To: Design
Subject: Kick-off, 30-inch gas rangetop

Our kitchen-cabinet dealers lose sales to buyers who want a serious gas hob without a range oven. We need a slide-in gas rangetop with four burners and front knobs. Plan on 4,000 a year.

Fit
- It stands on a cabinet platform between units 762 mm apart. Its deck is 200 ± 5 mm above the platform, level with the worktop.
- The kitchen wall is 660 mm behind the cabinet fronts. Nothing may stand more than 60 mm ahead of them.
- Gas (1/2 NPT) and mains (120 V, NEMA 5-15P) come up through an opening in the rear 130 mm of the platform.
- Two people carry it in: 45 kg at most.

Cooking
- Natural gas at 1 kPa, convertible to propane on site with hand tools.
- At least 40,000 BTU/h in all and 16,000 on the strongest burner. One burner must turn down to 1,300 or less.
- Two 240 mm pans stand one behind the other. A pot with a 120 mm base stands safely on any burner.

Use and abuse
- 300 N of pots on the left or right pair of burners, and 300 N from a cook leaning on the front edge.
- Knobs push before they turn, at 10 to 30 N, and survive 3 N m against their stops.
- Half a litre boiled over stays out of the chassis. Whatever gets dirty under the pots lifts off without tools.
- Electric ignition, earthed chassis, approval to ANSI Z21.1.
- The front matches our dark metallic kitchen range.

Cost
Works cost $750 at most, with tooling kept low enough to pay back at this volume.

We have sheet-metal, press, machining, welding and assembly departments. Regular suppliers cover castings in iron and light metals, forgings, mouldings, glass, extrusions, springs, rubber, enamelling, plating and electrical parts.

---

**Where the depth goes**

I measure from the control panel's face, which lies in the plane of the cabinet fronts. Two 240 mm pans in line need more than 240 mm between burner centres, so I take 264 mm. The centres fall 193 and 457 mm back, and a rear pan reaches to 577 mm. The well for pan and grates therefore runs from 50 to 600 mm, with a vented riser behind it.

That leaves nothing for the gas connection. A straight back at 646 mm has 14 mm to the wall, and the regulator alone is 64 mm long. A straight back at 525 mm would clear the fittings but cut off the rear pans. So the rear panel steps: it stands at 525 mm low down and at 646 mm above. The recess is 120 mm deep and opens over the hole in the platform. Its sloping roof also catches what is spilt through the vent and drains it out at the back, away from the mains parts.

**Keeping soup out**

Open burners over a drip tray are cheap, but they let the half litre into the chassis. I seal the burners into one pressed pan instead. The pan floor is about 626 x 471 mm, and the burner seats rise 3 mm from it. Less the seats, that holds 239,000 mm² x 3 mm = 0.7 litre below every hole. What runs over a seat on its way down meets silicone seals between pan and burner cups, squeezed from 1.5 to 1.2 mm against hard stops. The pan's rim turns up against a 3 mm sponge strip in a 2 mm gap.

The pan is 1 mm steel, drawn 35 mm deep and enamelled. Folding it would mean welding and dressing four corners before enamelling. One draw tool is worth buying here, and it asks for walls sloping at 20 degrees and large corner radii. The holes are pierced after the draw.

**Four flames from one pressure**

At 1 kPa, natural gas leaves a jet at about 52 m/s. The 0.95 mm injector passes 0.71 mm² x 52 m/s x 0.87 = 0.032 l/s; at 37.5 MJ/m³ that is 1.2 kW, or 4,100 BTU/h. The others are 1.4, 1.75 and 2.1 mm. Allowing for losses in the valves, I estimate 8,700, 13,300 and 18,400 BTU/h, 44,500 in all. The two strong burners go in front, where big pots are handled.

Each jet fires up a venturi in a die-cast aluminium head, which draws its air from above the pan. Plain 8 mm aluminium tubes then carry gas alone. Die casting forms the port slots, open upward, and a loose enamelled iron cap closes them. Heads and caps lift off. A key on each head, and a post in the three larger cups, keep a head from sitting level on another burner's cup. The cups are die cast too, and they float in keyholes of the rails until they are screwed to the pan.

**A valve that only turns the flame down**

A taper plug seals by its own fit and holds its setting by friction. Ports drilled in steps would give jumps of flame, so a groove runs out to nothing beyond the full port at 90 degrees. At 225 degrees only an adjustable bypass is left. A screwdriver reaches it through the hollow stem, which also serves the propane conversion. Injectors come out from above with a 7 mm socket, and the regulator is a convertible one.

A cross pin in the stem sits in a notch 2 mm deep at off. The spring gives about 19 N at that travel. With 3 N m on the knob, the pin meets its stop at a radius of about 8.5 mm: 3,000 / 8.5 = 350 N. That calls for a hardened pin, bearing on the zinc cap at 350 / (3 x 2.5) = 47 MPa, where zinc yields at some 200 MPa. The stem's wall is pressed harder, as it holds the pin over only 3.5 mm: 350 / (3 x 3.5) + 6 x 350 x 5 / (3 x 3.5²) = 319 MPa, against about 400 MPa for cold-drawn steel.

The bodies are forged aluminium, machined, and the plugs are brass. Each body straddles a 25 mm square steel manifold, plugs into it through an O-ring and is clamped by two screws from below. Threading four valves into the manifold would leave each one's angle to chance.

**What the pots stand on**

One grate over the whole well would be 700 mm wide and a burden to carry to the sink. I use three in enamelled grey iron: two of 285 mm and one of 126 mm between them. The same side grate serves left and right, turned round, so one pattern is used 8,000 times a year. Long fingers reach to about 44 mm from each burner's centre, well inside a 120 mm base.

If all 300 N stands on one long finger, it bends the root, 14 mm wide and 15 mm deep, with a lever of 93 mm: 300 x 93 / 525 mm³ = 53 MPa. The narrower cross bar behind it is twisted as well, and I estimate 80 to 100 MPa there, against about 200 MPa for grey iron. Coring the underside leaves these slim fingers instead of 46 mm deep ones, which helps the 45 kg limit.

The grates stand on silicone feet on the pan's rim, over ledges of the case. A full pot on one burner puts up to 120 N on a near foot, 10.5 mm out from the ledge's bend. If 50 mm of ledge shares it, that is 120 x 10.5 / 8.3 = 152 MPa in 1 mm sheet; type 430 yields at 205 MPa or more.

**A case without dies**

Dies for the six visible panels, at perhaps $40,000 a set, come to $60 on each product in the first year. The cost aim rules them out. The six are laser cut and bent from 1 mm type 430 stainless, then blackened to match the range. This asks for one bend radius, open corner reliefs and sections that a punch can enter. Base and rear panel are galvanised sheet, turret punched with standard tools. One rail pattern serves both sides.

The bullnose hooks under a flange of the control panel, and its deck rests on two ears of that panel. For the leaning cook, the 48 mm front wall alone gives 300 x 730 / 4 / 384 mm³ = 143 MPa, also below the 205 MPa. Knobs, bezels and badge are plated zinc die castings, hollow at the back.

I buy the regulator, spark module, switches, electrodes, compression nuts, seals in strip form, feet and screws.

**Building from the gas outward**

Manifold, inlet pipe and brackets are welded first. The valves are built and clamped on, and this train is screwed to the base. Holes in the base let a screwdriver reach the clamps. Tubes, rails, cups and injectors follow, then the sides and the rear panel with its electrical parts. With the regulator on, the gas train is tested for leaks while it is still open to view. Control panel, bezels, bullnose, riser and trim close the case. Seals and pan go in; the electrodes drop in from above and are screwed down with the pan. Knobs, heads, caps and grates come last.

**Against the brief**

- Width: met, 756 mm, 3 mm clear on each side. Deck height: met, 200 mm where 195 to 205 mm is allowed.
- Depth: met, 650.5 mm of 660 mm back over the rear screws and 52 mm of 60 mm forward over the knobs.
- Connections: met, 1/2 NPT at the regulator and a NEMA 5-15P cord, both in the recess.
- Mass: estimated at 36 to 38 kg, to be weighed.
- Heat: 44,500 BTU/h in all, 18,400 on the strongest burner, and 1,100 on the smallest turned down. These are worked out, to be tested.
- Propane: injectors and bypass screws are reached from above and in front with hand tools. The regulator's cap is reached only from behind, before the rangetop is slid in. The smaller injectors for propane aren't in the model yet and must be sized. Flames to be tested.
- Pans: met, 264 mm pitch for 240 mm pans, and tips at about 44 mm under a base of 60 mm radius.
- Pot load and leaning cook: stresses are acceptable on paper. The ledges are the least certain link, so both are to be tested.
- Knobs: push about 19 N, and 3 N m on the stops is acceptable on paper; both to be tested.
- Boil-over: 0.7 litre fits below the holes; the seals are to be tested. Tool-free cleaning: met for grates, caps and heads; missed for the pan, which is screwed down and wiped in place. Its screws squeeze the seals that keep a boil-over out of the chassis, so I ask you: will a pan that is wiped in place do?
- Ignition and earthing: provided, with a spark at each burner and an earthed chassis; to be tested.
- ANSI Z21.1: to be tested.
- Dark front: blackened steel and black nickel; the match with the range is to be tested.
- Cost: not costed. Folded panels, the shared grate and the shared rail serve it. Whether works cost keeps to $750, and the tooling pays back at 4,000 a year, must be worked out before release.

One danger and one trade-off remain. There is no flame-failure device, so gas flows on if a flame blows out, and it can gather and explode. Before release every burner must get a thermocouple and a magnet valve that shuts off its gas. The bypass screw bars the push's way through the plug to a magnet, so the valve must be redesigned, and the knob's push, the propane setting and the cost worked out again. The model still lacks these safety parts and the redesigned valve, and its pan is still screwed down. The trade-off is that pots stand 49 mm above the front caps and 56 mm above the rear ones, which is high and will cost some efficiency. This stays open: lower grates or higher heads must be worked out, together with the flames.

design.py (build123d, millimetres) builds the pieces and their assembly, and ends with product, the parts list, where each made piece names the folder of its shop programs. Its other words: bodies: what moves as one, the first standing still; joins: how the copies of a body hold; joints: a tree, each at 0 in the pose drawn; stops: copies that meet at the end of a range; springs: their two ends; cables: drawn only; order: each copy with the way it comes from, and how far; show: about six seconds of the product at work; carries: the load of its use; yearly: how many are made in a year; spec: the ratings, loads, sizes and flows of such a product. Part 1 of 2:

FILE: design.py
"""Four-burner gas rangetop, 30 inch."""
from collections import namedtuple
from math import acos, cos, degrees, pi, radians, sin, tan

from build123d import *


# Case. The control panel's face is y = 0.
T = 1  # sheet; every inside bend radius is one thickness
WIDTH, DECK, FLOOR, REAR = 756, 200, 10, 646
SIDE = WIDTH / 2 - 1.5  # the side panels pass inside the bullnose's ends
NOSE, NOSE_Z = 30, 152  # bullnose: overhang, underside
LIP, LIP_Z, CREASE_Z = 15, 24, 42  # sloping lip of the control panel
WELL_X, WELL_FRONT, WELL_REAR = 352.5, 50, 600  # the opening that takes pan and grates
MIDDLE = (WELL_FRONT + WELL_REAR) / 2
LEDGE, LEDGE_Z, FLANGE = 18, 191, 22  # ledges under the pan, screw flanges
RISER_Z, TRIM_Z, VENT_X, VENT_Z = 229, 260, 354, 245
HOOK, HOOK_X = 13, 351  # flange of the control panel that holds the bullnose down
SLOT_L, SLOT_W, SLOT_PITCH = 30, 5, 15  # air slots
RECESS, STEP_Z, STEP_FALL = 525, 125, 15  # recess in the back for regulator, cord and fuse, and its sloping roof

# Tapping screws of the case
CLEAR, PILOT, SMALL_CLEAR, DRIVER_HOLE, WASHER_T = 4.8, 3.2, 3.4, 10, 0.8
EDGE_X, EAR_Z, FRONT_Y = SIDE - 12, 172, 14
SIDE_YS, CROSS_XS, REAR_ZS = (60, 210, 360, 505), (-240, 0, 240), (142, 172)
BASE_Z, RISER_SCREW_Z, TRIM_SCREW_Z = 21, 214, 250
CORNER_X, LEDGE_X, LEDGE_YS = WELL_X - 10.5, 125, (WELL_FRONT + 10.5, WELL_REAR - 10.5)
CORNER_SCREWS = [(s * CORNER_X, y) for s in (-1, 1) for y in LEDGE_YS]
LEDGE_SCREWS = [(s * LEDGE_X, y) for s in (-1, 1) for y in LEDGE_YS]
PAN_SCREWS = CORNER_SCREWS + LEDGE_SCREWS
UNDER_SCREWS = [(s * EDGE_X, y) for s in (-1, 1) for y in SIDE_YS]
LIP_SCREWS = [(x, FRONT_Y) for x in CROSS_XS]
WALL_SCREWS = [(x, BASE_Z) for x in CROSS_XS]
FRAME_SCREWS = [(s * EDGE_X, z) for s in (-1, 1) for z in REAR_ZS]
TOP_SCREWS = [(x, z) for z in (RISER_SCREW_Z, TRIM_SCREW_Z) for x in CROSS_XS]

# Knobs, bezels and badge
KNOB_XS, KNOB_Z, KNOB_GAP = (-267, -158, 158, 267), 87, 7.5
KNOB_D, KNOB_H, KNOB_FACE, KNOB_DRAFT, KNOB_WALL = 58.5, 44.5, 27.5, 4, 1.8
BAR_W, BAR_DRAFT, BAR_ARCH = 28, 7, 110
TICK_Z, TICK_DEPTH, TICK_W, INDEX_W = 7, 0.5, 1, 2.5
HUB_D, HUB_Z, SOCKET, SOCKET_DRAFT, CLIP_T = 13.5, 2.5, 16, 1.4, 0.8
BEZEL_D, BEZEL_BORE, BEZEL_H, MARK_R = 75, 61.5, 11, 34
BEZEL_WALL, BEZEL_SCREW, BEZEL_HOLE, STEM_HOLE = 1.5, 21, 5.5, 14
BADGE_W, BADGE_H, BADGE_T, BADGE_BEVEL, BADGE_Z = 103, 43, 4, 4.5, 84.5
BADGE_STUD, BADGE_STUD_D, BADGE_STUD_L = 35, 3, 6

# Grates. Each has its origin under the middle of its window.
BURNER_X, BURNER_Y = 200, 132
GRATE_L, GRATE_H, FRAME_H, GRATE_DRAFT, FRAME_DRAFT = 544, 46, 20, 2, 1.2
SIDE_GRATE_W, CENTRE_GRATE_W, RAIL_W, WINDOW, BEVEL = 285, 126, 15, 120, 6
FINGER_W, CROSS_W, TIP_W, FINGER_H, ARCH_H, TIP_H = 17, 13, 10, 15, 20, 6  # widths at the foot of the draft
KNEE, LONG_TIP, SHORT_TIP = 84, 42, 86  # from the burner's centre
FOOT_H, FOOT_PEG, FOOT_DEPTH = 5, 5, 7
FOOT_Y, SIDE_FEET, CENTRE_FEET = (GRATE_L - RAIL_W) / 2, (-110, 125), (-53, 53)  # the same spots if a grate is turned round
GRATE_Z = LEDGE_Z + T + FOOT_H

# Top pan
PAN_GAP, PAN_LIP, PAN_LIP_R, PAN_LIP_CORNER = 2, 4, 2, 6  # the rim turns up, and presses a seal against the well
PAN_W, PAN_D, PAN_SEAL = 2 * (WELL_X - PAN_GAP), WELL_REAR - WELL_FRONT - 2 * PAN_GAP, PAN_GAP + 1
PAN_RIM, PAN_DEPTH, PAN_SLOPE, PAN_CORNER, PAN_FILLET = 25, 35, 20, 40, 7
SEAT_H, SEAT_SLOPE = 3, 25  # raised burner seats
SEAT_Z = LEDGE_Z + T - PAN_DEPTH + SEAT_H

# Burners, in the order of their knobs: place, diameter, cup and its screws, lift over the cup, long ports, throat, injector bore,
# width of the valve's groove, and turns that its bypass screw is open. At 1 kPa of natural gas they give 18,400, 4,100, 8,700
# and 13,300 BTU/h at high, and 2,400, 1,100, 1,600 and 2,100 at low
Burner = namedtuple("Burner", "x y d cup screws lift ports throat jet groove turns")
BURNERS = {
    "large": Burner(-BURNER_X, MIDDLE - BURNER_Y, 140, 120, 6, 9, 44, 20, 2.1, 1.2, 1.25),
    "simmer": Burner(-BURNER_X, MIDDLE + BURNER_Y, 46, 40, 3, 2, 14, 10, 0.95, 0.4, 0.5),
    "medium": Burner(BURNER_X, MIDDLE + BURNER_Y, 70, 62, 3, 2, 22, 13, 1.4, 0.6, 0.75),
    "rapid": Burner(BURNER_X, MIDDLE - BURNER_Y, 100, 86, 4, 9, 32, 17, 1.75, 1, 1),
}
HEAD_H, RING_H, HEAD_WALL, CROWN_IN, CROWN_W = 15, 9, 2.5, 4.5, 2
PORT_W, LONG_PORT, SHORT_PORT = 1.5, 5, 1.5
VENTURI_Z, THROAT_Z, SKIRT, SPARK_PORT_W = -13, -10, 3, 1
RIBS, RIB_T, RIB_NOSE, KEY_H, KEY_NOSE = 6, 2, 6.5, 3, 12.5
CAP_EDGE, CAP_T, CAP_DOME = 2, 4, 1
PEG_D, PEG_H, PEG_SLOPE, SEAT_PLAY = 8, 4, 30, 0.4
CUP_WALL, CUP_RIM, CUP_KNEE, CUP_DEPTH, CUP_BOTTOM, CUP_FLOOR, CUP_BOSS, BOSS_D = 2, 7, -7, 18, 28, 2.5, 5, 16
CUP_FLANGE, LUG_OUT, LUG_D, LUG_H, POST_R, FIN_L, FIN_T, CUP_FLOAT = 4, 6, 10, 8, 17.5, 46, 2.5, 1.5
SEAL_T, SQUEEZED, STOP_D = 1.5, 1.2, 7.4  # each seal is squeezed by a fifth, down to a hard stop
CUP_Z, CUP_UNDER = SEAT_Z - T - SQUEEZED, -CUP_DEPTH - CUP_FLOOR
JET_D, JET_AF, JET_HEX, JET_COLLAR, JET_BORE, JET_LAND = 8, 7, 7, 2, 3, 2  # for a 7 mm socket
JET_THREAD, JET_PITCH, JET_L, JET_RELIEF = 6, 0.75, 9, 2
ELECTRODE_D, ELECTRODE_L, SPARK_TIP, SPARK_GAP, ELECTRODE_SCREW, ARM_W, EAR_T = 6, 42, 5, 4, 12, 14, 0.8
RAIL_T, RAIL_WIDTH, RAIL_FRONT, RAIL_REAR, RAIL_Z = 1.5, 76, 140, RECESS - 7, CUP_Z + CUP_UNDER
RAIL_SCREWS = [(x, y - 12) for x in (-20, 20) for y in (RAIL_FRONT, RAIL_REAR)]

# Tubes and their M14 x 1 compression joints
TUBE_D, TUBE_WALL, TUBE_BEND, TUBE_SOCKET, TUBE_SWEEP = 8, 1, 24, 6, 60
NIPPLE_D, NIPPLE_PITCH, NIPPLE_L, RELIEF_W, RELIEF_D = 14, 1, 12, 3, 12.4
SOCKET_D, MOUTH_D, PASSAGE_D = 8.1, 10, 6
CUP_END = CUP_UNDER - CUP_BOSS - NIPPLE_L

# Taper plug valve. Its z runs along the stem toward the knob from the body's front face, and y is up
VALVE_Y, BARREL_D, BARREL_L, VALVE_FOOT, FOOT_W = 30, 20, 46, 20, 19
TAPER_D, TAPER, TAPER_FROM, TAPER_TO, GREASE = 14, 1 / 6, -8, -31.5, 0.02
PORT_Z, INLET_D, CLAMP_SCREW, CAP_SCREW, EAR_W = -23, 5, 16.5, 15.5, 9
SADDLE_W, SADDLE_H, SPIGOT_D, SPIGOT_H = 25.3, 6, 7.9, 3  # the foot straddles the manifold, and plugs into its hole
O_RING, O_CORD, O_SEAT_D, O_SEAT_H = 8, 2.5, 14.4, 1.9
CLAMP_TAP, CLAMP_DRILL, FORGE_STOCK = 9, 11.5, 1.1
PLUG_D, PLUG_TOP, PLUG_END, PLUG_BORE, PLUG_BORE_Z, SPRING_BORE, SPRING_Z = 13.6, 7, -29.5, 5, -21, 11.2, -8.5
HIGH, LOW, PUSH, NOTCH, HIGH_PORT = 90, 225, 3, 2, 4
GROOVE_Z, GROOVE_R, GROOVE_OFFSET, GROOVE_END, GROOVE_ARC, CUTTER_D = PORT_Z - 1, 4, 1.8, 215, 125, 10  # its floor is an eccentric arc
FEED_Z, FEED_W, FEED_R, FEED_ANGLE, LOW_PORT, LOW_PORT_Z = PORT_Z + 1, 4, 4.5, 185, 1.2, -19.3  # flat and port that feed the bypass
NEEDLE_Z, NEEDLE_SEAT, NEEDLE_ANGLE, NEEDLE_L, NEEDLE_TIP = -20, 1.5, 10, 2, 1.2
BYPASS_D, BYPASS_PITCH, BYPASS_TAP_Z, BYPASS_BORE, BYPASS_BORE_Z, BYPASS_RELIEF = 4, 0.5, -18.2, 6, -13.5, 3.2
BYPASS_HEAD_Z, BYPASS_L, BYPASS_RING_Z, BYPASS_RING_W, BYPASS_RING_D, BYPASS_SLOT = 7, 13, 8.8, 1.3, 4.5, 1  # from the needle's seat
STEM_BORE, STEM_D, STEM_FLAT, FLAT_Z, STEM_HOLLOW = 8, 7.9, 3, 18, 3.5
STEM_Z, STEM_HEAD_D, STEM_HEAD_Z, STEM_L = 2, 11, 8.5, VALVE_Y + KNOB_GAP + HUB_Z + SOCKET
PIN_D, PIN_HOLE, PIN_L, PIN_Z, PIN_REACH, PIN_SLOT, NOTCH_W = 3, 2.98, 8, 5.5, 9.8, 3.2, 3.7
SPRING_D, SPRING_WIRE, SPRING_L = 10, 1, STEM_Z - SPRING_Z
DOME_D, DOME_H, DOME_FLANGE, CAP_EAR_W, NOSE_D, NOSE_TOP = 24, 11, 4, 7.6, 13, 17
CLAMP_L, CLAMP_W, CLAMP_T = 50, 18, 4

# Manifold of square tube, and its inlet pipe
MANIFOLD, MANIFOLD_WALL, MANIFOLD_R, MANIFOLD_X, MANIFOLD_HOLE = 25, 1.5, 3, 325, 8
MANIFOLD_Y, MANIFOLD_Z = VALVE_Y - PORT_Z, KNOB_Z - VALVE_FOOT - MANIFOLD / 2
PIPE_D, PIPE_WALL, PIPE_X, PIPE_L, PIPE_HOLE = 17.2, 2.3, -300, 478, 12
NPT_TIP, NPT_TAPER, PIPE_PITCH, PIPE_THREAD = 16.67, 1 / 16, 1.411, 14  # 3/8-18 NPT, ASME B1.20.1: crests at the tip, taper on the diameter
PIPE_Y, REGULATOR_L, REGULATOR_AF, REGULATOR_IN = MANIFOLD_Y + MANIFOLD / 2, 64, 28, 10
REGULATOR_Y = PIPE_Y + PIPE_L - REGULATOR_IN
BRACKET_T, BRACKET_W, BRACKET_FOOT, BRACKET_SCREWS = 2, 44, 24, [(-12, 16), (12, 16)]
BRACKETS = [Pos(s * MANIFOLD_X, MANIFOLD_Y) * Rot(0, 0, -s * 90) for s in (-1, 1)] + [Pos(PIPE_X, RECESS - 35)]
CLAMP_SCREWS = [(x, MANIFOLD_Y + s * CLAMP_SCREW) for x in KNOB_XS for s in (-1, 1)]

# Ignition parts, as x and z on the wall of the recess, where the pan roofs them
MODULE, BLOCK, GLAND, FUSE, STUDS = (-80, 70), (40, 70), (125, 55), (125, 95), [(90, 100), (0, 100)]
MODULE_SCREW, BLOCK_SCREW, LOCK_WASHER, TERMINAL_T, TERMINAL_L, FUSE_D, FUSE_L = 48, 21, 0.5, 0.8, 14, 12, 34
UNIT_SCREWS = [(x + s * r, z) for (x, z), r in ((MODULE, MODULE_SCREW), (BLOCK, BLOCK_SCREW)) for s in (-1, 1)]

ON = (Align.CENTER, Align.CENTER, Align.MIN)
UNDER = (Align.CENTER, Align.CENTER, Align.MAX)


def slope(angle):
    return tan(radians(angle))


def polar(r, angle):
    return r * cos(radians(angle)), r * sin(radians(angle))


def outline(*points):
    """The face inside the points, which may run either way round."""
    p = [Vector(q) for q in points]
    anticlockwise = sum(a.cross(b).Z for a, b in zip(p, p[1:] + p[:1])) > 0
    with BuildSketch() as s:
        with BuildLine():
            Polyline(p if anticlockwise else p[::-1], close=True)
        make_face()
    return s.sketch


def bent(*points, t=T):
    """Section of folded sheet: one face follows the points, and the metal lies to their left."""
    p = [Vector(q) for q in points]
    with BuildSketch() as s:
        with BuildLine():
            start = p[0]
            for a, b, c in zip(p, p[1:], p[2:]):
                u, v = (b - a).normalized(), (c - b).normalized()
                setback = (2 * t if u.cross(v).Z > 0 else t) * slope(u.get_angle(v) / 2)
                Line(start, b - u * setback)
                start = TangentArc(b - u * setback, b + v * setback, tangent=u) @ 1
            Line(start, p[-1])
            offset(amount=t, side=Side.LEFT)
        make_face()
    return s.sketch


def along_x(section, x0, x1):
    """A section drawn in y and z, from x0 to x1."""
    with BuildPart() as p:
        with BuildSketch(Plane.YZ.offset(x0)):
            add(section)
        extrude(amount=x1 - x0)
    return p.part


def along_y(section, y0, y1):
    """A section drawn in x and z, from y0 to y1."""
    with BuildPart() as p:
        with BuildSketch(Plane.XZ.offset(-y1)):
            add(section)
        extrude(amount=y1 - y0)
    return p.part


def turned(*points):
    """A body of revolution about z through (r, z) points."""
    with BuildPart() as p:
        with BuildSketch(Plane.XZ):
            add(outline(*points))
        revolve(axis=Axis.Z)
    return p.part


def blade(width, z0, z1, draft, x0, x1):
    """A rib or slot along x that widens from z0 up to z1."""
    half, top = width / 2, width / 2 + (z1 - z0) * slope(draft)
    return along_x(outline((-half, z0), (half, z0), (top, z1), (-top, z1)), x0, x1)


def holes(plane, points, d):
    """Round punches through the sheet that lies at the plane."""
    with BuildPart() as p:
        with Locations(plane), Locations(*points):
            Cylinder(d / 2, 5 * T)
    return p.part


def air_slots(plane, centres, count):
    with BuildPart() as p:
        with BuildSketch(plane):
            with Locations(*centres), GridLocations(SLOT_PITCH, 0, count, 1):
                SlotOverall(SLOT_L, SLOT_W, rotation=90)
        extrude(amount=2 * T, both=True)
    return p.part


def level(z):
    return Plane.XY.offset(z)


def upright(y):
    return Plane.XZ.offset(-y)


# Case

def make_base():
    """Floor on two skirts that let air in under it"""
    with BuildPart() as p:
        add(along_y(bent((SIDE, 0), (SIDE, FLOOR), (-SIDE, FLOOR), (-SIDE, 0)), 26, RECESS - 2 * T))
        add(along_x(outline((3, FLOOR - T), (26, FLOOR - T), (26, FLOOR), (3, FLOOR)), 2 * T - SIDE, SIDE - 2 * T))
        add(along_x(bent((RECESS - 4, FLOOR - T), (RECESS, FLOOR - T), (RECESS, FLOOR + FLANGE)), -WELL_X, WELL_X))
        feet = [(s * BURNER_X + x, y) for s in (-1, 1) for x, y in RAIL_SCREWS]
        feet += [tuple((b * Pos(q)).position)[:2] for b in BRACKETS for q in BRACKET_SCREWS]
        add(holes(level(FLOOR), UNDER_SCREWS + LIP_SCREWS + feet, CLEAR), mode=Mode.SUBTRACT)  # all screws point inward
        add(holes(level(FLOOR), CLAMP_SCREWS, DRIVER_HOLE), mode=Mode.SUBTRACT)  # a screwdriver reaches the valves' clamps
        add(holes(upright(RECESS), WALL_SCREWS, PILOT), mode=Mode.SUBTRACT)
        add(air_slots(level(FLOOR), [(0, MIDDLE - BURNER_Y), (0, MIDDLE)], 16), mode=Mode.SUBTRACT)
    return p.part


def make_right_side():
    """Its web closes the ends of the lip and of the riser."""
    top, back, ear = DECK - 2 * T, REAR - 2 * T, WELL_REAR + 2.5
    web = outline((3, top), (ear - 1.5, top), (ear - 1.5, top - 2), (ear, top - 2), (ear, RISER_Z - T),
                  (back, RISER_Z - T), (back, FLOOR + 2), (1.3 - LIP, FLOOR + 2), (1.3 - LIP, LIP_Z - 0.6),
                  (1.3, CREASE_Z - 0.6), (1.3, 48), (5, 48), (5, 50), (3, 50))
    tabs, ledge = [bent((SIDE, DECK - 6), (SIDE, DECK), (WELL_X, DECK), (WELL_X, z), (WELL_X - LEDGE, z)) for z in (LEDGE_Z - T, LEDGE_Z)]
    clear = WELL_REAR - MIDDLE - LEDGE - 0.5
    with BuildPart() as p:
        add(along_y(tabs, WELL_FRONT - 1.8, WELL_REAR + T))  # a tab at each end laps under the ledge of bullnose or riser
        with Locations((WELL_X - LEDGE / 2, MIDDLE, LEDGE_Z + 2.5)):
            Box(2 * LEDGE, 2 * clear, 10, align=UNDER, mode=Mode.SUBTRACT)
        add(along_y(ledge, MIDDLE - clear + T, MIDDLE + clear - T))
        add(along_x(web, SIDE - T, SIDE))
        add(along_y(bent((SIDE - FLANGE, FLOOR), (SIDE, FLOOR), (SIDE, FLOOR + 6)), 30, back - 2))
        with BuildSketch(level(50)):  # front and rear flanges
            add(bent((SIDE - FLANGE, T), (SIDE, T), (SIDE, 7)))
        extrude(amount=LEDGE_Z - 56)
        with BuildSketch(level(STEP_Z + 5)):
            add(bent((SIDE, REAR - 6), (SIDE, REAR), (SIDE - FLANGE, REAR)))
        extrude(amount=LEDGE_Z - STEP_Z - 11)
        add(holes(level(FLOOR), UNDER_SCREWS, PILOT), mode=Mode.SUBTRACT)
        add(holes(level(LEDGE_Z - T), CORNER_SCREWS, PILOT), mode=Mode.SUBTRACT)
        add(holes(upright(T), [(EDGE_X, EAR_Z)], PILOT), mode=Mode.SUBTRACT)
        add(holes(upright(REAR), [(EDGE_X, z) for z in REAR_ZS], PILOT), mode=Mode.SUBTRACT)
    return p.part


def make_left_side():
    return mirror(make_right_side(), Plane.YZ)


def make_control_panel():
    lip = [(0, CREASE_Z), (-LIP, LIP_Z), (-LIP, FLOOR), (FRONT_Y + 10, FLOOR)]
    with BuildPart() as p:
        add(along_x(bent((0, DECK - T), *lip), -SIDE, SIDE))
        with Locations((0, 0, NOSE_Z - T)):  # leaves an ear at each end, inside the bullnose
            Box(2 * HOOK_X + 4, 4 * T, DECK, align=ON, mode=Mode.SUBTRACT)
        add(along_x(bent((-HOOK, NOSE_Z + T), (0, NOSE_Z + T), (0, NOSE_Z - 6)), -HOOK_X, HOOK_X))
        bezels = [(x + s * BEZEL_SCREW, KNOB_Z) for x in KNOB_XS for s in (-1, 1)]
        add(holes(upright(0), [(x, KNOB_Z) for x in KNOB_XS], STEM_HOLE), mode=Mode.SUBTRACT)
        add(holes(upright(0), bezels, PILOT), mode=Mode.SUBTRACT)
        add(holes(upright(0), [(s * BADGE_STUD, BADGE_Z) for s in (-1, 1)], SMALL_CLEAR), mode=Mode.SUBTRACT)
        add(holes(upright(0), [(-EDGE_X, EAR_Z), (EDGE_X, EAR_Z)], CLEAR), mode=Mode.SUBTRACT)
        add(holes(level(FLOOR), LIP_SCREWS, PILOT), mode=Mode.SUBTRACT)
    return p.part


def boxed(section, x, y0, y1, z0, z1):
    """A folded section from -x to x, closed by ends that fold down from its top."""
    with BuildPart() as p:
        add(along_x(section, -x, x))
        with Locations((-x, 0, z1 - 2 * T), (x, 0, z1 - 2 * T)):  # open corner reliefs
            Box(4 * T, 4 * REAR, 3 * T, align=ON, mode=Mode.SUBTRACT)
        add(along_y(bent((x, z0), (x, z1), (-x, z1), (-x, z0)), y0 + 2 * T, y1 - 2 * T))
    return p.part


def make_bullnose():
    section = bent((WELL_FRONT + LEDGE, LEDGE_Z), (WELL_FRONT, LEDGE_Z), (WELL_FRONT, DECK), (-NOSE, DECK),
                   (-NOSE, NOSE_Z), (-1.2, NOSE_Z))
    with BuildPart() as p:
        add(boxed(section, WIDTH / 2, -NOSE, WELL_FRONT, NOSE_Z + 1.3, DECK))
        for s in (-1, 1):  # step and ledge lie between the side panels
            with Locations((s * (WELL_X + 29.5), WELL_FRONT - 2 * T + 30, DECK)):
                Box(60, 60, 60, mode=Mode.SUBTRACT)
        add(holes(level(LEDGE_Z), CORNER_SCREWS, CLEAR), mode=Mode.SUBTRACT)
        add(holes(level(LEDGE_Z), LEDGE_SCREWS, PILOT), mode=Mode.SUBTRACT)
    return p.part

def make_riser():
    section = bent((REAR, RISER_SCREW_Z - 8), (REAR, RISER_Z), (WELL_REAR, RISER_Z), (WELL_REAR, LEDGE_Z),
                   (WELL_REAR - LEDGE, LEDGE_Z))
    with BuildPart() as p:
        add(along_x(section, -SIDE, SIDE))
        with Locations(*[(s * (WELL_X + 29.5), WELL_REAR, DECK) for s in (-1, 1)]):
            Box(60, 60, 60, align=UNDER, mode=Mode.SUBTRACT)
        add(holes(level(LEDGE_Z), CORNER_SCREWS, CLEAR), mode=Mode.SUBTRACT)
        add(holes(level(LEDGE_Z), LEDGE_SCREWS, PILOT), mode=Mode.SUBTRACT)
        add(holes(upright(REAR), [(x, RISER_SCREW_Z) for x in CROSS_XS], PILOT), mode=Mode.SUBTRACT)
        with BuildSketch(level(RISER_Z)):  # warm air leaves under the trim
            with Locations((0, (WELL_REAR + REAR) / 2)), GridLocations(110, 0, 6, 1):
                SlotOverall(95, 10)
        extrude(amount=-T, mode=Mode.SUBTRACT)
    return p.part

def make_vent_trim():
    section = bent((REAR, RISER_Z), (REAR, TRIM_Z), (WELL_REAR, TRIM_Z), (WELL_REAR, RISER_Z))
    with BuildPart() as p:
        add(boxed(section, SIDE, WELL_REAR, REAR, RISER_Z, TRIM_Z))
        with Locations((0, WELL_REAR, VENT_Z)):
            Box(2 * VENT_X, 4 * T, VENT_Z - RISER_Z, align=UNDER, mode=Mode.SUBTRACT)
        add(holes(upright(REAR), [(x, TRIM_SCREW_Z) for x in CROSS_XS], PILOT), mode=Mode.SUBTRACT)
    return p.part


def make_rear_panel():
    """It steps in over the recess. What is spilt through the riser falls on the step, which drains it out at the back"""
    high, low = Vector(0, RECESS, STEP_Z), Vector(0, REAR, STEP_Z - STEP_FALL)
    section = bent((REAR, TRIM_Z - 3 * T), (low.Y, low.Z), (high.Y, high.Z), (RECESS, FLOOR + 1.5 * T))
    wall = ((WALL_SCREWS + UNIT_SCREWS, CLEAR), (STUDS, 4), ([GLAND], 16.2), ([FUSE], FUSE_D + 0.2), ([(PIPE_X, MANIFOLD_Z)], PIPE_D + 4.8))
    with BuildPart() as p:
        add(along_x(section, 1.5 * T - SIDE, SIDE - 1.5 * T))
        add(holes(upright(REAR), FRAME_SCREWS + TOP_SCREWS, CLEAR), mode=Mode.SUBTRACT)
        for points, d in wall:
            add(holes(upright(RECESS), points, d), mode=Mode.SUBTRACT)
        step = Plane(low, x_dir=(1, 0, 0), z_dir=(0, STEP_FALL, REAR - RECESS))
        add(air_slots(step, [(s * BURNER_X, -SLOT_L / 2 - 6) for s in (-1, 1)], 12), mode=Mode.SUBTRACT)
    return p.part


def electrode_r(b):
    return b.d / 2 + SPARK_GAP + SPARK_TIP / 2


def lugs(b):
    """Screws round a cup; the first also holds the electrode, which stands behind the head."""
    r, e = b.cup / 2 + LUG_OUT, electrode_r(b)
    first = 90 - degrees(acos((r ** 2 + e ** 2 - ELECTRODE_SCREW ** 2) / (2 * r * e)))
    return [polar(r, first + i * 360 / b.screws) for i in range(b.screws)]


def make_burner_rail():
    """One pattern serves both sides. The cups float in its keyholes until they are screwed to the pan"""
    half, foot = RAIL_WIDTH / 2, FLOOR + RAIL_T
    bridge = bent((RAIL_REAR - FLANGE, FLOOR), (RAIL_REAR, FLOOR), (RAIL_REAR, RAIL_Z), (RAIL_FRONT, RAIL_Z),
                  (RAIL_FRONT, foot), (RAIL_FRONT - FLANGE, foot), t=RAIL_T)
    channel = bent((half, RAIL_Z - 11), (half, RAIL_Z), (-half, RAIL_Z), (-half, RAIL_Z - 11), t=RAIL_T)
    with BuildPart() as p:
        add(along_x(bridge, 2 * RAIL_T - half, half - 2 * RAIL_T))
        add(along_y(channel, RAIL_FRONT + 5, RAIL_REAR - 5))
        with BuildSketch(level(RAIL_Z)):
            with Locations((0, MIDDLE)), GridLocations(0, 2 * BURNER_Y, 1, 2):
                Circle(BOSS_D / 2 + CUP_FLOAT)
                SlotCenterToCenter(FIN_L - 2, FIN_T + 2 * CUP_FLOAT)
        extrude(amount=-RAIL_T, mode=Mode.SUBTRACT)
        add(holes(level(RAIL_Z), [(0, b.y + electrode_r(b)) for b in BURNERS.values()], ELECTRODE_D + 2 * CUP_FLOAT), mode=Mode.SUBTRACT)
        add(holes(level(FLOOR), RAIL_SCREWS, PILOT), mode=Mode.SUBTRACT)
    return p.part


# Top pan

def pan_form(below):
    """The room over the pan, down to its upper face (below = 0) or its underside (below = T)."""
    rim, grow = LEDGE_Z + T - below, below * slope(45 - PAN_SLOPE / 2)
    floor, inset = rim - PAN_DEPTH, T - below + (PAN_LIP + below) * slope(2)
    with BuildPart() as p:
        with BuildSketch(level(rim)):  # the lip
            with Locations((0, MIDDLE)):
                RectangleRounded(PAN_W - 2 * inset, PAN_D - 2 * inset, PAN_LIP_CORNER - inset)
        extrude(amount=PAN_LIP + 5 + below, taper=-2)
        fillet(p.edges().group_by(Axis.Z)[0], PAN_LIP_R + below)
        with BuildSketch(level(rim)):
            with Locations((0, MIDDLE)):
                RectangleRounded(PAN_W - 2 * (PAN_RIM - grow), PAN_D - 2 * (PAN_RIM - grow), PAN_CORNER + grow)
        extrude(amount=-PAN_DEPTH, taper=PAN_SLOPE)
        fillet(p.faces().sort_by(Axis.Z)[0].edges(), PAN_FILLET + below)
        fillet(p.faces().filter_by(Plane.XY).sort_by(Axis.Z)[1].inner_wires()[0].edges(), PAN_FILLET - below)
        for b in BURNERS.values():
            top = electrode_r(b) + 10 - below * slope(SEAT_SLOPE / 2)
            with Locations((b.x, b.y, floor)):
                Cone(top + SEAT_H / slope(SEAT_SLOPE), top, SEAT_H, align=ON, mode=Mode.SUBTRACT)
        feet, crests = p.edges().filter_by(GeomType.CIRCLE).filter_by(lambda e: e.is_closed).group_by(Axis.Z)
        fillet(feet, PAN_FILLET + below)
        fillet(crests, PAN_FILLET - below)
    return p.part


PAN_PLAY = 1.4  # on the diameter of each hole, for the enamel and for the scatter of the case
PAN_HOLES = [(b.x, b.y, b.cup + PAN_PLAY) for b in BURNERS.values()]
PAN_HOLES += [(b.x + u, b.y + v, 4 + PAN_PLAY) for b in BURNERS.values() for u, v in lugs(b)]
PAN_HOLES += [(b.x, b.y + electrode_r(b), ELECTRODE_D + PAN_PLAY) for b in BURNERS.values()]
PAN_HOLES += [(x, y, 4.2 + PAN_PLAY) for x, y in PAN_SCREWS]


def make_top_pan():
    with BuildPart() as p:
        with BuildSketch():
            with Locations((0, MIDDLE)):
                Rectangle(PAN_W + 10, PAN_D + 10)
            for x, y, d in PAN_HOLES:
                with Locations((x, y)):
                    Circle(d / 2, mode=Mode.SUBTRACT)
        extrude(amount=LEDGE_Z + T + PAN_LIP)
        add(pan_form(T), mode=Mode.INTERSECT)
        add(pan_form(0), mode=Mode.SUBTRACT)
    return p.part


# Grates

def bar(a, b, root, tip):
    """Plan of a finger from a to b."""
    a, b = Vector(a), Vector(b)
    n = (b - a).normalized().cross(Vector(0, 0, 0.5))
    return outline(a + n * root, b + n * tip, b - n * tip, a - n * root)


def grate_block(x0, x1, window, plan):
    """A frame from x0 to x1 with a bevelled window, and fingers of the plan's outline that are still solid to the floor."""
    length, wide = GRATE_L - 2 * RAIL_W, x1 - window - RAIL_W  # the outer rail is wider by so much
    with BuildPart() as fingers:
        for island in plan.faces():
            with BuildSketch() as s:
                add(island)
                fillet(s.vertices(), 4)
            extrude(amount=GRATE_H, taper=GRATE_DRAFT)
        fillet(fingers.edges().group_by(Axis.Z)[-1], 1.5)
    with BuildPart() as p:
        Box(2 * SIDE_GRATE_W, GRATE_L + 100, FRAME_H, align=ON)
        with BuildSketch(level(FRAME_H - BEVEL)):
            Rectangle(2 * window - 4, length - 4)
        with BuildSketch(level(FRAME_H)):
            with Locations((wide / 4, 0)):
                Rectangle(2 * (window + BEVEL) + wide / 2, length + 2)
        loft(mode=Mode.SUBTRACT)
        add(fingers.part)
        fillet(p.edges(Select.NEW), 2.5)
        with BuildSketch():
            with Locations(((x0 + x1) / 2, 0)):
                RectangleRounded(x1 - x0, GRATE_L, 3)
        extrude(amount=GRATE_H + 1, taper=FRAME_DRAFT, mode=Mode.INTERSECT)
    return p.part


def grate_room(window, height):
    with BuildPart() as p:
        with BuildSketch():
            RectangleRounded(2 * window + 1, GRATE_L - 2 * RAIL_W + 1, 5)
        extrude(amount=height, taper=GRATE_DRAFT)
        fillet(p.edges().group_by(Axis.Z)[-1], 2.5)
    return p.part


def grate(block, room, feet):
    with BuildPart() as p:
        add(block)
        add(room, mode=Mode.SUBTRACT)
        with Locations(*[(x, y) for x in feet for y in (-FOOT_Y, FOOT_Y)]):  # holes for the feet
            Cylinder(FOOT_PEG / 2, FOOT_DEPTH, align=ON, mode=Mode.SUBTRACT)
    return p.part


def side_grate_block():
    """Four straight and four cranked fingers point at each burner."""
    x0, end, tip = -WINDOW - RAIL_W, GRATE_L / 2 + 15, LONG_TIP * cos(pi / 4)
    x1, half, mitre, point = x0 + SIDE_GRATE_W, FINGER_W / 2, FINGER_W / 2 * slope(22.5), TIP_W / 2 * cos(pi / 4)
    with BuildSketch() as plan:
        add(bar((x0 - 15, 0), (x1 + 15, 0), CROSS_W, CROSS_W))
        for j in (-1, 1):
            add(bar((0, 0), (0, j * (BURNER_Y - SHORT_TIP)), FINGER_W - 2, TIP_W))
            add(bar((0, j * end), (0, j * (BURNER_Y + SHORT_TIP)), FINGER_W + 1, CROSS_W))
            for k, x in ((-1, x0 - 15), (1, x1 + 15)):
                add(bar((x, j * BURNER_Y), (k * SHORT_TIP, j * BURNER_Y), CROSS_W + 1, TIP_W))
                for m, root in ((-1, BURNER_Y), (1, end - BURNER_Y)):
                    cranked = [(KNEE + half, root), (KNEE + half, KNEE - mitre), (tip + point, tip - point),
                               (tip - point, tip + point), (KNEE - half, KNEE + mitre), (KNEE - half, root)]
                    add(outline(*[(k * u, j * (BURNER_Y + m * v)) for u, v in cranked]))
    return grate_block(x0, x1, WINDOW, plan.sketch)


def side_grate_room():
    """Wedges on the room's roof make each finger thinner toward its tip."""
    under = GRATE_H - FINGER_H
    with BuildPart() as p:
        add(grate_room(WINDOW, under))
        for tip, root, turn in ((SHORT_TIP, WINDOW - 5, 0), (LONG_TIP, WINDOW - 12, 45)):
            with BuildPart(mode=Mode.PRIVATE) as wedge:
                for z, end, width in ((under, root, FINGER_W + 6), (GRATE_H - TIP_H, tip + 1, FINGER_W)):
                    with BuildSketch(level(z)):
                        with Locations((end, 0)):
                            Rectangle(end - tip + (GRATE_H - z) / 2, width, align=(Align.MAX, Align.CENTER))
                loft()
            with GridLocations(0, 2 * BURNER_Y, 1, 2), PolarLocations(0, 4, turn):
                add(wedge.part)
    return p.part


def make_side_grate():
    return grate(side_grate_block(), side_grate_room(), SIDE_FEET)


def centre_grate_block():
    """A waisted spine on three cross bars."""
    half, end = CENTRE_GRATE_W / 2, GRATE_L / 2 + 15
    with BuildSketch() as plan:
        for y in (-BURNER_Y, 0, BURNER_Y):
            add(bar((-half - 15, y), (half + 15, y), CROSS_W, CROSS_W))
        for j in (-1, 1):
            add(bar((0, 0), (0, j * BURNER_Y), FINGER_W + 2, TIP_W + 1))
            add(bar((0, j * end), (0, j * BURNER_Y), FINGER_W + 1, TIP_W + 1))
    return grate_block(-half, half, half - RAIL_W, plan.sketch)


def centre_grate_room():
    """A hipped roof arches the cross bars."""
    window, reach = CENTRE_GRATE_W / 2 - RAIL_W, GRATE_L / 2 - RAIL_W
    with BuildPart() as p:
        add(grate_room(window, GRATE_H - ARCH_H))
        with BuildSketch(level(GRATE_H - ARCH_H)):
            Rectangle(2 * window - 8, 2 * reach - 8)
        with BuildSketch(level(GRATE_H - FINGER_H)):
            Rectangle(FINGER_W + 4, 2 * reach - 18)
        loft()
    return p.part


def make_centre_grate():
    return grate(centre_grate_block(), centre_grate_room(), CENTRE_FEET)


# Burners

def nipple(end):
    """Male half of a compression joint that ends at z = end and points down: (r, z) from its mouth to its shoulder."""
    r, top = NIPPLE_D / 2, end + NIPPLE_L
    return [(r - 0.7, end), (r, end + 0.7), (r, top - RELIEF_W), (RELIEF_D / 2, top - RELIEF_W), (RELIEF_D / 2, top)]


def tube_socket(end):
    """Room for tube and sleeve in that nipple."""
    cone = (MOUTH_D - SOCKET_D) / 2 / slope(30)
    return turned((0, end), (MOUTH_D / 2, end), (SOCKET_D / 2, end + cone), (SOCKET_D / 2, end + TUBE_SOCKET), (0, end + TUBE_SOCKET))


def cup_flange(b):
    """A ring with a lobe for each screw and an arm for the electrode."""
    with BuildSketch() as s:
        Circle(b.cup / 2 + CUP_FLANGE)
        with Locations(*lugs(b)):
            Circle(LUG_D / 2 + 1)
        RectangleRounded(ARM_W, electrode_r(b) + ARM_W / 2, 2, align=(Align.CENTER, Align.MIN))
        offset(amount=2)
        offset(amount=-2)
    return s.sketch


def cup_shell(b):
    """A burner cup without its nipple and threads; z = 0 is the top of the flange. Its rim is notched for the head's key."""
    r, bore, bottom, roof = b.cup / 2, b.cup / 2 - CUP_WALL, CUP_BOTTOM / 2, CUP_RIM + b.lift + SKIRT
    with BuildPart() as p:
        with BuildSketch(level(-CUP_FLANGE)):
            add(cup_flange(b))
        extrude(amount=CUP_FLANGE, taper=1.5)
        with Locations((0, electrode_r(b))):
            Cone(ELECTRODE_D / 2 + 0.1, ELECTRODE_D / 2 + 0.35, CUP_FLANGE, align=UNDER, mode=Mode.SUBTRACT)
        with Locations(*lugs(b)):  # the pan is screwed down on these stops
            Cone(STOP_D / 2, STOP_D / 2 - 0.1, SQUEEZED, align=ON)
        with Locations(*[(x, y, -CUP_FLANGE) for x, y in lugs(b)]):
            Cone(LUG_D / 2 - 0.2, LUG_D / 2, LUG_H - CUP_FLANGE, align=UNDER)
        with BuildSketch(level(CUP_UNDER - CUP_BOSS + 1)):  # a fin keeps it from turning in the rail
            Rectangle(FIN_L - 1, FIN_T - 0.5)
        extrude(amount=CUP_BOSS - 1 - CUP_UNDER - CUP_FLANGE, taper=-1.5)
        add(turned((0, CUP_UNDER - CUP_BOSS), (BOSS_D / 2 - 0.2, CUP_UNDER - CUP_BOSS), (BOSS_D / 2, CUP_UNDER), (bottom + 1.5, CUP_UNDER),
                   (r + 0.1, CUP_KNEE - 2), (r + 0.4, -CUP_FLANGE), (r, 0), (r - 0.3, CUP_RIM), (0, CUP_RIM)))
        with BuildPart(mode=Mode.SUBTRACT) as bowl:
            add(turned((0, -CUP_DEPTH), (bottom, -CUP_DEPTH), (bore - 0.6, CUP_KNEE), (bore, CUP_RIM), (0, CUP_RIM)))
            fillet(bowl.edges().filter_by(GeomType.CIRCLE).sort_by(Axis.Z)[:2], 2)
        add(blade(RIB_T + 1.2, CUP_RIM - KEY_H - 0.3, CUP_RIM, 20, bore - 2, r + 1), rotation=(0, 0, 90), mode=Mode.SUBTRACT)
        if bore > POST_R + 10:  # a post tips up a head that is too small, as it sinks into the bowl
            with Locations((0, -POST_R, -CUP_DEPTH)):
                Cone(2.8, 1.8, roof + CUP_DEPTH - 1.5, align=ON)
    return p.part


def make_burner_cup(burner):
    """Each size fits only its own head"""
    b = BURNERS[burner]
    with BuildPart() as p:
        add(cup_shell(b))
        add(turned((0, CUP_END), *nipple(CUP_END), (0, CUP_END + NIPPLE_L)))
        add(tube_socket(CUP_END), mode=Mode.SUBTRACT)
        Cylinder(JET_THREAD / 2, -CUP_END, align=UNDER, mode=Mode.SUBTRACT)
        with Locations(*lugs(b)):
            Cylinder(4 / 2, 2 * LUG_H, mode=Mode.SUBTRACT)  # M4
    return p.part


def make_burner_seal(burner):
    """Squeezed between cup and pan, it also closes round the electrode"""
    b = BURNERS[burner]
    with BuildPart() as p:
        with BuildSketch():
            add(cup_flange(b))
            Circle(b.cup / 2 + 0.1, mode=Mode.SUBTRACT)
            with Locations(*lugs(b)):
                Circle(STOP_D / 2 + 0.1, mode=Mode.SUBTRACT)
            with Locations((0, electrode_r(b))):
                Circle(ELECTRODE_D / 2, mode=Mode.SUBTRACT)
        extrude(amount=SEAL_T)
    return p.part


def make_injector(burner):
    """M6 x 0.75 below z = 0"""
    r, point = JET_THREAD / 2, JET_HEX - JET_LAND
    with BuildPart() as p:
        add(turned((0, -JET_L), (r - 0.5, -JET_L), (r, 0.5 - JET_L), (r, -JET_RELIEF), (r - 0.6, -JET_RELIEF), (r - 0.6, 0),
                   (JET_D / 2, 0), (JET_D / 2, JET_HEX - 1), (JET_D / 2 - 1, JET_HEX), (0, JET_HEX)))
        with BuildSketch(level(JET_COLLAR)):
            Circle(JET_D)
            RegularPolygon(JET_AF / 2, 6, major_radius=False, mode=Mode.SUBTRACT)
        extrude(amount=JET_HEX, mode=Mode.SUBTRACT)
        add(turned((0, -JET_L), (JET_BORE / 2, -JET_L), (JET_BORE / 2, point - JET_BORE / 2 / slope(59)), (0, point)), mode=Mode.SUBTRACT)
        Cylinder(BURNERS[burner].jet / 2, 2 * JET_HEX, mode=Mode.SUBTRACT)
    return p.part


def head_rib(b, step, nose):
    """Its step lies so far under the cup's rim, and its sloping nose leads into the bore"""
    bore, edge, top = b.cup / 2 - CUP_WALL, b.d / 2 - 1, b.lift + SKIRT + 0.5
    with BuildPart() as p:
        add(turned((bore - 7, top), (bore - 5.5, -nose), (bore - 3.7, -nose), (bore - SEAT_PLAY - 0.05, -step - 1), (bore - SEAT_PLAY, -step),
                   (b.cup / 2 + 0.5, -step), (edge, b.lift), (edge, top)))
        add(blade(RIB_T, -nose, top, 1.5, 0, b.d), mode=Mode.INTERSECT)
    return p.part


def make_burner_head(burner, stock=0):
    """z = 0 is the cup's rim. Primary air enters between the rim and the head's floor. The casting has stock on seat and ring."""
    b = BURNERS[burner]
    r, t, floor, top = b.d / 2, b.throat / 2, b.lift + SKIRT, b.lift + HEAD_H
    inside, crown = floor + HEAD_WALL, r - CROWN_IN - CROWN_W
    mouth = t + (inside - THROAT_Z) * slope(3)
    with BuildPart() as p:
        add(turned((t, THROAT_Z), (t + 0.6, VENTURI_Z), (t + 2, VENTURI_Z), (mouth + 1.8, floor - 1), (mouth + 2.8, floor),
                   (r - 3.2, floor), (r - 2.2, floor - 1), (r - 2, b.lift), (r + 1.6 * stock, b.lift),
                   (r + stock, b.lift + RING_H - 1 - stock * 0.67), (r - 1.8, b.lift + RING_H),
                   (r - CROWN_IN - stock * 0.45, top + stock), (crown + stock * 0.06, top + stock),
                   (crown - 0.6, inside + 1), (crown - 1.6, inside), (mouth + 1, inside), (mouth - 0.05, inside - 1)))
        with PolarLocations(0, RIBS):  # they stand on the cup's rim
            add(head_rib(b, 0, RIB_NOSE))
        add(head_rib(b, KEY_H, KEY_NOSE), rotation=(0, 0, 90))  # the key; on a smaller cup its long nose tilts the head
        with PolarLocations(0, b.ports, 90):
            add(blade(PORT_W, top - LONG_PORT, top + 1, 4, crown - 2, r), mode=Mode.SUBTRACT)
        with PolarLocations(0, b.ports, 90 + 180 / b.ports):
            add(blade(PORT_W, top - SHORT_PORT, top + 1, 4, crown - 2, r), mode=Mode.SUBTRACT)
        # The port over the key runs down to the spark
        add(blade(SPARK_PORT_W, inside + 0.3, top, 2.5, crown - 2, r + 1), rotation=(0, 0, 90), mode=Mode.SUBTRACT)
    return p.part


def cap_casting(b, stock=0):
    """A domed disc on three pegs, with stock on its seat; z = 0 lies on the head."""
    r, crown = b.d / 2, b.d / 2 - CROWN_IN - CROWN_W
    with BuildPart() as p:
        with BuildSketch(Plane.XZ):
            with BuildLine():
                Polyline((0, CAP_T + CAP_DOME), (0, 0), (r, 0), (r - 0.1, CAP_EDGE))
                dome = TangentArc((0, CAP_T + CAP_DOME), (crown, CAP_T), tangent=(1, 0))
                TangentArc(dome @ 1, (r - 0.1, CAP_EDGE), tangent=dome % 1)
            make_face()
            if stock:
                add(outline((crown - 0.5, 0), (r, 0), (r - 0.05, -stock), (crown, -stock)))
        revolve(axis=Axis.Z)
        with PolarLocations(crown - 3.2, 3, 60):
            Cone(PEG_D / 2 - 0.7, PEG_D / 2, PEG_H, align=UNDER)
    return p.part

def make_burner_cap(burner):
    """The pegs are turned to a cone with the seat, and centre it inside the crown."""
    b = BURNERS[burner]
    foot = b.d / 2 - CROWN_IN - CROWN_W - SEAT_PLAY
    with BuildPart() as p:
        add(cap_casting(b))
        add(turned((foot, 0), (b.d, 0), (b.d, -PEG_H), (foot - PEG_H * slope(PEG_SLOPE), -PEG_H)), mode=Mode.SUBTRACT)
    return p.part


# Gas supply

def make_manifold():
    with BuildPart() as p:
        with BuildSketch(Plane.YZ):
            RectangleRounded(MANIFOLD, MANIFOLD, MANIFOLD_R)
            offset(amount=-MANIFOLD_WALL, mode=Mode.SUBTRACT)
        extrude(amount=MANIFOLD_X, both=True)
        with Locations(*[(x, 0) for x in KNOB_XS]):
            Cylinder(MANIFOLD_HOLE / 2, MANIFOLD, align=ON, mode=Mode.SUBTRACT)
        add(holes(upright(MANIFOLD / 2), [(PIPE_X, 0)], PIPE_HOLE), mode=Mode.SUBTRACT)
    return p.part

def npt_r(z):
    """Crests of the taper thread, z from the pipe's tip."""
    return (NPT_TIP + z * NPT_TAPER) / 2


NPT_CONE = (PIPE_D / 2, (PIPE_D - NPT_TIP) / NPT_TAPER)  # where the crests reach the pipe's own diameter


def make_inlet_pipe():
    """3/8 pipe with 3/8 NPT at z = 0."""
    bore = PIPE_D / 2 - PIPE_WALL
    return turned((bore, 0), (npt_r(1.2) - 1.2, 0), (npt_r(1.2), 1.2), NPT_CONE, (PIPE_D / 2, PIPE_L), (bore, PIPE_L))


def make_manifold_bracket():
    """Welded over an end of the manifold, it shuts it."""
    with BuildPart() as p:
        add(along_x(bent((0, MANIFOLD_Z + 20), (0, FLOOR), (BRACKET_FOOT, FLOOR), t=BRACKET_T), -BRACKET_W / 2, BRACKET_W / 2))
        add(holes(level(FLOOR), BRACKET_SCREWS, PILOT), mode=Mode.SUBTRACT)
    return p.part


def make_pipe_bracket():
    """Takes the weight of the regulator and the supply line off the manifold."""
    with BuildPart() as p:
        add(make_manifold_bracket())
        add(holes(upright(0), [(0, MANIFOLD_Z)], PIPE_D + 0.4), mode=Mode.SUBTRACT)
    return p.part


def tube_path(burner):
    """From the valve's socket to the cup's."""
    x, y, *_ = BURNERS[burner]
    valve = KNOB_XS[list(BURNERS).index(burner)]
    corner = y if y < MIDDLE else y - TUBE_SWEEP
    return [(valve, VALVE_Y + BARREL_L + NIPPLE_L - TUBE_SOCKET, KNOB_Z), (valve, corner, KNOB_Z), (x, y, KNOB_Z),
            (x, y, CUP_Z + CUP_END + TUBE_SOCKET)]


def make_burner_tube(burner):
    points = tube_path(burner)
    with BuildPart() as p:
        with BuildLine():
            FilletPolyline(*points, radius=TUBE_BEND)
        with BuildSketch(Plane(points[0], z_dir=(0, 1, 0))):
            Circle(TUBE_D / 2)
            Circle(TUBE_D / 2 - TUBE_WALL, mode=Mode.SUBTRACT)
        sweep()
    return p.part


# Valve

def taper_d(z):
    return TAPER_D + (z - TAPER_FROM) * TAPER


def valve_forging(stock=FORGE_STOCK):
    """Barrel, foot and ears, drafted from y = 0, with stock on the faces that are machined."""
    with BuildPart() as p:
        add(turned((0, stock + 0.6), (BARREL_D / 2, stock), (BARREL_D / 2, -BARREL_L - stock), (0, -BARREL_L - stock - 0.6)))
        with BuildSketch(Plane.XZ):
            with Locations((0, (stock + 1.2 - BARREL_L) / 2)):
                RectangleRounded(FOOT_W, BARREL_L + stock + 1.2, 2.5)
        extrude(amount=VALVE_FOOT + SADDLE_H + stock, taper=3)
        with BuildSketch(Plane.XZ):
            with Locations((0, (stock + 0.4 - EAR_W) / 2)):
                RectangleRounded(2 * CAP_SCREW + EAR_W, EAR_W + stock + 0.4, 1)
        extrude(amount=EAR_W / 2, both=True, taper=3)
    return p.part


def make_valve_body():
    end = -BARREL_L - NIPPLE_L
    with BuildPart() as p:
        add(valve_forging())
        with Locations((0, -VALVE_FOOT - SADDLE_H, 0)):
            Box(100, 100, BARREL_L, align=(Align.CENTER, Align.MIN, Align.MAX), mode=Mode.INTERSECT)
        add(turned((0, end), *nipple(end), (0, -BARREL_L)))
        add(turned((0, 0), (TAPER_D / 2, 0), (TAPER_D / 2, TAPER_FROM), (taper_d(TAPER_TO) / 2, TAPER_TO),
                   (PASSAGE_D / 2, TAPER_TO), (PASSAGE_D / 2, end), (0, end)), mode=Mode.SUBTRACT)
        add(tube_socket(end), mode=Mode.SUBTRACT)
        with Locations(Plane((0, -VALVE_FOOT, PORT_Z), x_dir=(0, 0, 1), z_dir=(0, 1, 0))):
            Box(SADDLE_W, BARREL_D, SADDLE_H, align=UNDER, mode=Mode.SUBTRACT)
            Cylinder(O_SEAT_D / 2, O_SEAT_H, align=ON, mode=Mode.SUBTRACT)
            with Locations((0, 0, -SPIGOT_H)):
                Cylinder(SPIGOT_D / 2, SPIGOT_H + O_SEAT_H, align=ON)
                Cylinder(INLET_D / 2, VALVE_FOOT + SPIGOT_H, align=ON, mode=Mode.SUBTRACT)
            with Locations((0, 0, -SADDLE_H)), GridLocations(2 * CLAMP_SCREW, 0, 2, 1):  # M4
                Cylinder(4 / 2, CLAMP_TAP, align=ON, mode=Mode.SUBTRACT)
                Cylinder(3.3 / 2, CLAMP_DRILL, align=ON, mode=Mode.SUBTRACT)
        with GridLocations(2 * CAP_SCREW, 0, 2, 1):  # M3
            Cylinder(3 / 2, 2 * EAR_W, align=UNDER, mode=Mode.SUBTRACT)
    return p.part


def plug_profile():
    """(r, z) of the plug's outside from its small end; the taper lies on a film of grease."""
    shoulder = TAPER_FROM + (PLUG_D + GREASE - TAPER_D) / TAPER
    return [((taper_d(PLUG_END) - GREASE) / 2, PLUG_END), (PLUG_D / 2, shoulder), (PLUG_D / 2, PLUG_TOP)]


def facing(angle):
    """The direction on the plug that meets the inlet, which lies toward -y, at that angle of the knob."""
    return 270 - angle


PLUG_PORTS = [(facing(HIGH), PORT_Z, HIGH_PORT), (facing(FEED_ANGLE), LOW_PORT_Z, LOW_PORT)]
GROOVE_CENTRE, GROOVE_PATH = polar(GROOVE_OFFSET, facing(GROOVE_END)), GROOVE_R + CUTTER_D / 2


def make_valve_plug(burner):
    """From the high port a groove tapers out to nothing; at low only the bypass is left, from the flat past the needle to the bore."""
    core = (BYPASS_D - BYPASS_PITCH) / 2
    with BuildPart() as p:
        add(turned((PLUG_BORE / 2, PLUG_END), *plug_profile(), (SPRING_BORE / 2, PLUG_TOP), (SPRING_BORE / 2, SPRING_Z),
                   (BYPASS_BORE / 2 + 0.3, SPRING_Z), (BYPASS_BORE / 2, SPRING_Z - 0.3 / slope(30)), (BYPASS_BORE / 2, BYPASS_BORE_Z),
                   (BYPASS_D / 2, BYPASS_BORE_Z), (BYPASS_D / 2, BYPASS_TAP_Z), (core, BYPASS_TAP_Z), (core, NEEDLE_Z),
                   (NEEDLE_SEAT / 2, NEEDLE_Z), (NEEDLE_SEAT / 2, PLUG_BORE_Z), (PLUG_BORE / 2, PLUG_BORE_Z)))
        with Locations((0, 0, PIN_Z - PUSH - PIN_D / 2)):
            Box(PIN_SLOT, 2 * PLUG_D, PLUG_TOP, align=ON, mode=Mode.SUBTRACT)
        with BuildSketch(level(GROOVE_Z)):
            with BuildLine(mode=Mode.PRIVATE):
                path = CenterArc(GROOVE_CENTRE, GROOVE_PATH, facing(GROOVE_END), GROOVE_ARC)
            SlotArc(path, CUTTER_D)
        extrude(amount=BURNERS[burner].groove / 2, both=True, mode=Mode.SUBTRACT)
        with Locations(Rot(0, 0, facing(FEED_ANGLE)) * Pos(FEED_R + 2, 0, FEED_Z)):
            Box(4, PLUG_D, FEED_W, align=ON, mode=Mode.SUBTRACT)
        for angle, z, d in PLUG_PORTS:
            with Locations(Plane((0, 0, z), z_dir=polar(1, angle) + (0,))):
                Cylinder(d / 2, PLUG_D, align=ON, mode=Mode.SUBTRACT)
    return p.part


def bypass_profile():
    """(r, z) from the needle's tip to the head; z = 0 meets the seat when it is shut."""
    r, head, seat, lean = BYPASS_D / 2, BYPASS_BORE / 2 - 0.05, NEEDLE_SEAT / 2, slope(NEEDLE_ANGLE)
    return [(seat - NEEDLE_TIP * lean, -NEEDLE_TIP), (seat + NEEDLE_L * lean, NEEDLE_L), (r - 0.4, NEEDLE_L), (r, NEEDLE_L + 0.4),
            (r, BYPASS_HEAD_Z), (head, BYPASS_HEAD_Z), (head, BYPASS_L)]


def make_bypass_screw():
    """M4 x 0.5. With the knob off, a 3 mm screwdriver reaches it through the stem; its O-ring seals it and keeps it set."""
    with BuildPart() as p:
        add(turned((0, -NEEDLE_TIP), *bypass_profile(), (0, BYPASS_L)))
        for z, bore in ((BYPASS_HEAD_Z - BYPASS_RING_W / 2, BYPASS_RELIEF), (BYPASS_RING_Z, BYPASS_RING_D)):
            add(Pos(0, 0, z - BYPASS_RING_W / 2) * make_ring(bore, BYPASS_BORE, BYPASS_RING_W), mode=Mode.SUBTRACT)
        with Locations((0, 0, BYPASS_L)):
            Box(BYPASS_SLOT, BYPASS_BORE, BYPASS_SLOT, align=UNDER, mode=Mode.SUBTRACT)
    return p.part


def dee(d, flat):
    with BuildSketch() as s:
        Circle(d / 2)
        with Locations((0, flat + d / 2)):
            Rectangle(d, d, mode=Mode.SUBTRACT)
    return s.sketch


def make_valve_stem():
    """Hollow for the screwdriver; the drive pin stands in one wall of its head."""
    r, head, hollow = STEM_D / 2, STEM_HEAD_D / 2, STEM_HOLLOW / 2
    with BuildPart() as p:
        add(turned((hollow, STEM_Z), (head, STEM_Z), (head, STEM_HEAD_Z), (r, STEM_HEAD_Z), (r, STEM_L - 0.5), (r - 0.5, STEM_L),
                   (hollow + 0.4, STEM_L), (hollow, STEM_L - 0.4 / slope(30))))
        with Locations((0, STEM_FLAT, FLAT_Z)):
            Box(STEM_D, STEM_D, STEM_L, align=(Align.CENTER, Align.MIN, Align.MIN), mode=Mode.SUBTRACT)
        with Locations(Plane((0, 0, PIN_Z), z_dir=(0, 1, 0))):
            Cylinder(PIN_HOLE / 2, STEM_HEAD_D, align=ON, mode=Mode.SUBTRACT)
    return p.part


def make_valve_spring():
    with BuildPart() as p:
        Cylinder(SPRING_D / 2, SPRING_L, align=ON)
        Cylinder(SPRING_D / 2 - SPRING_WIRE, SPRING_L, align=ON, mode=Mode.SUBTRACT)
    return p.part
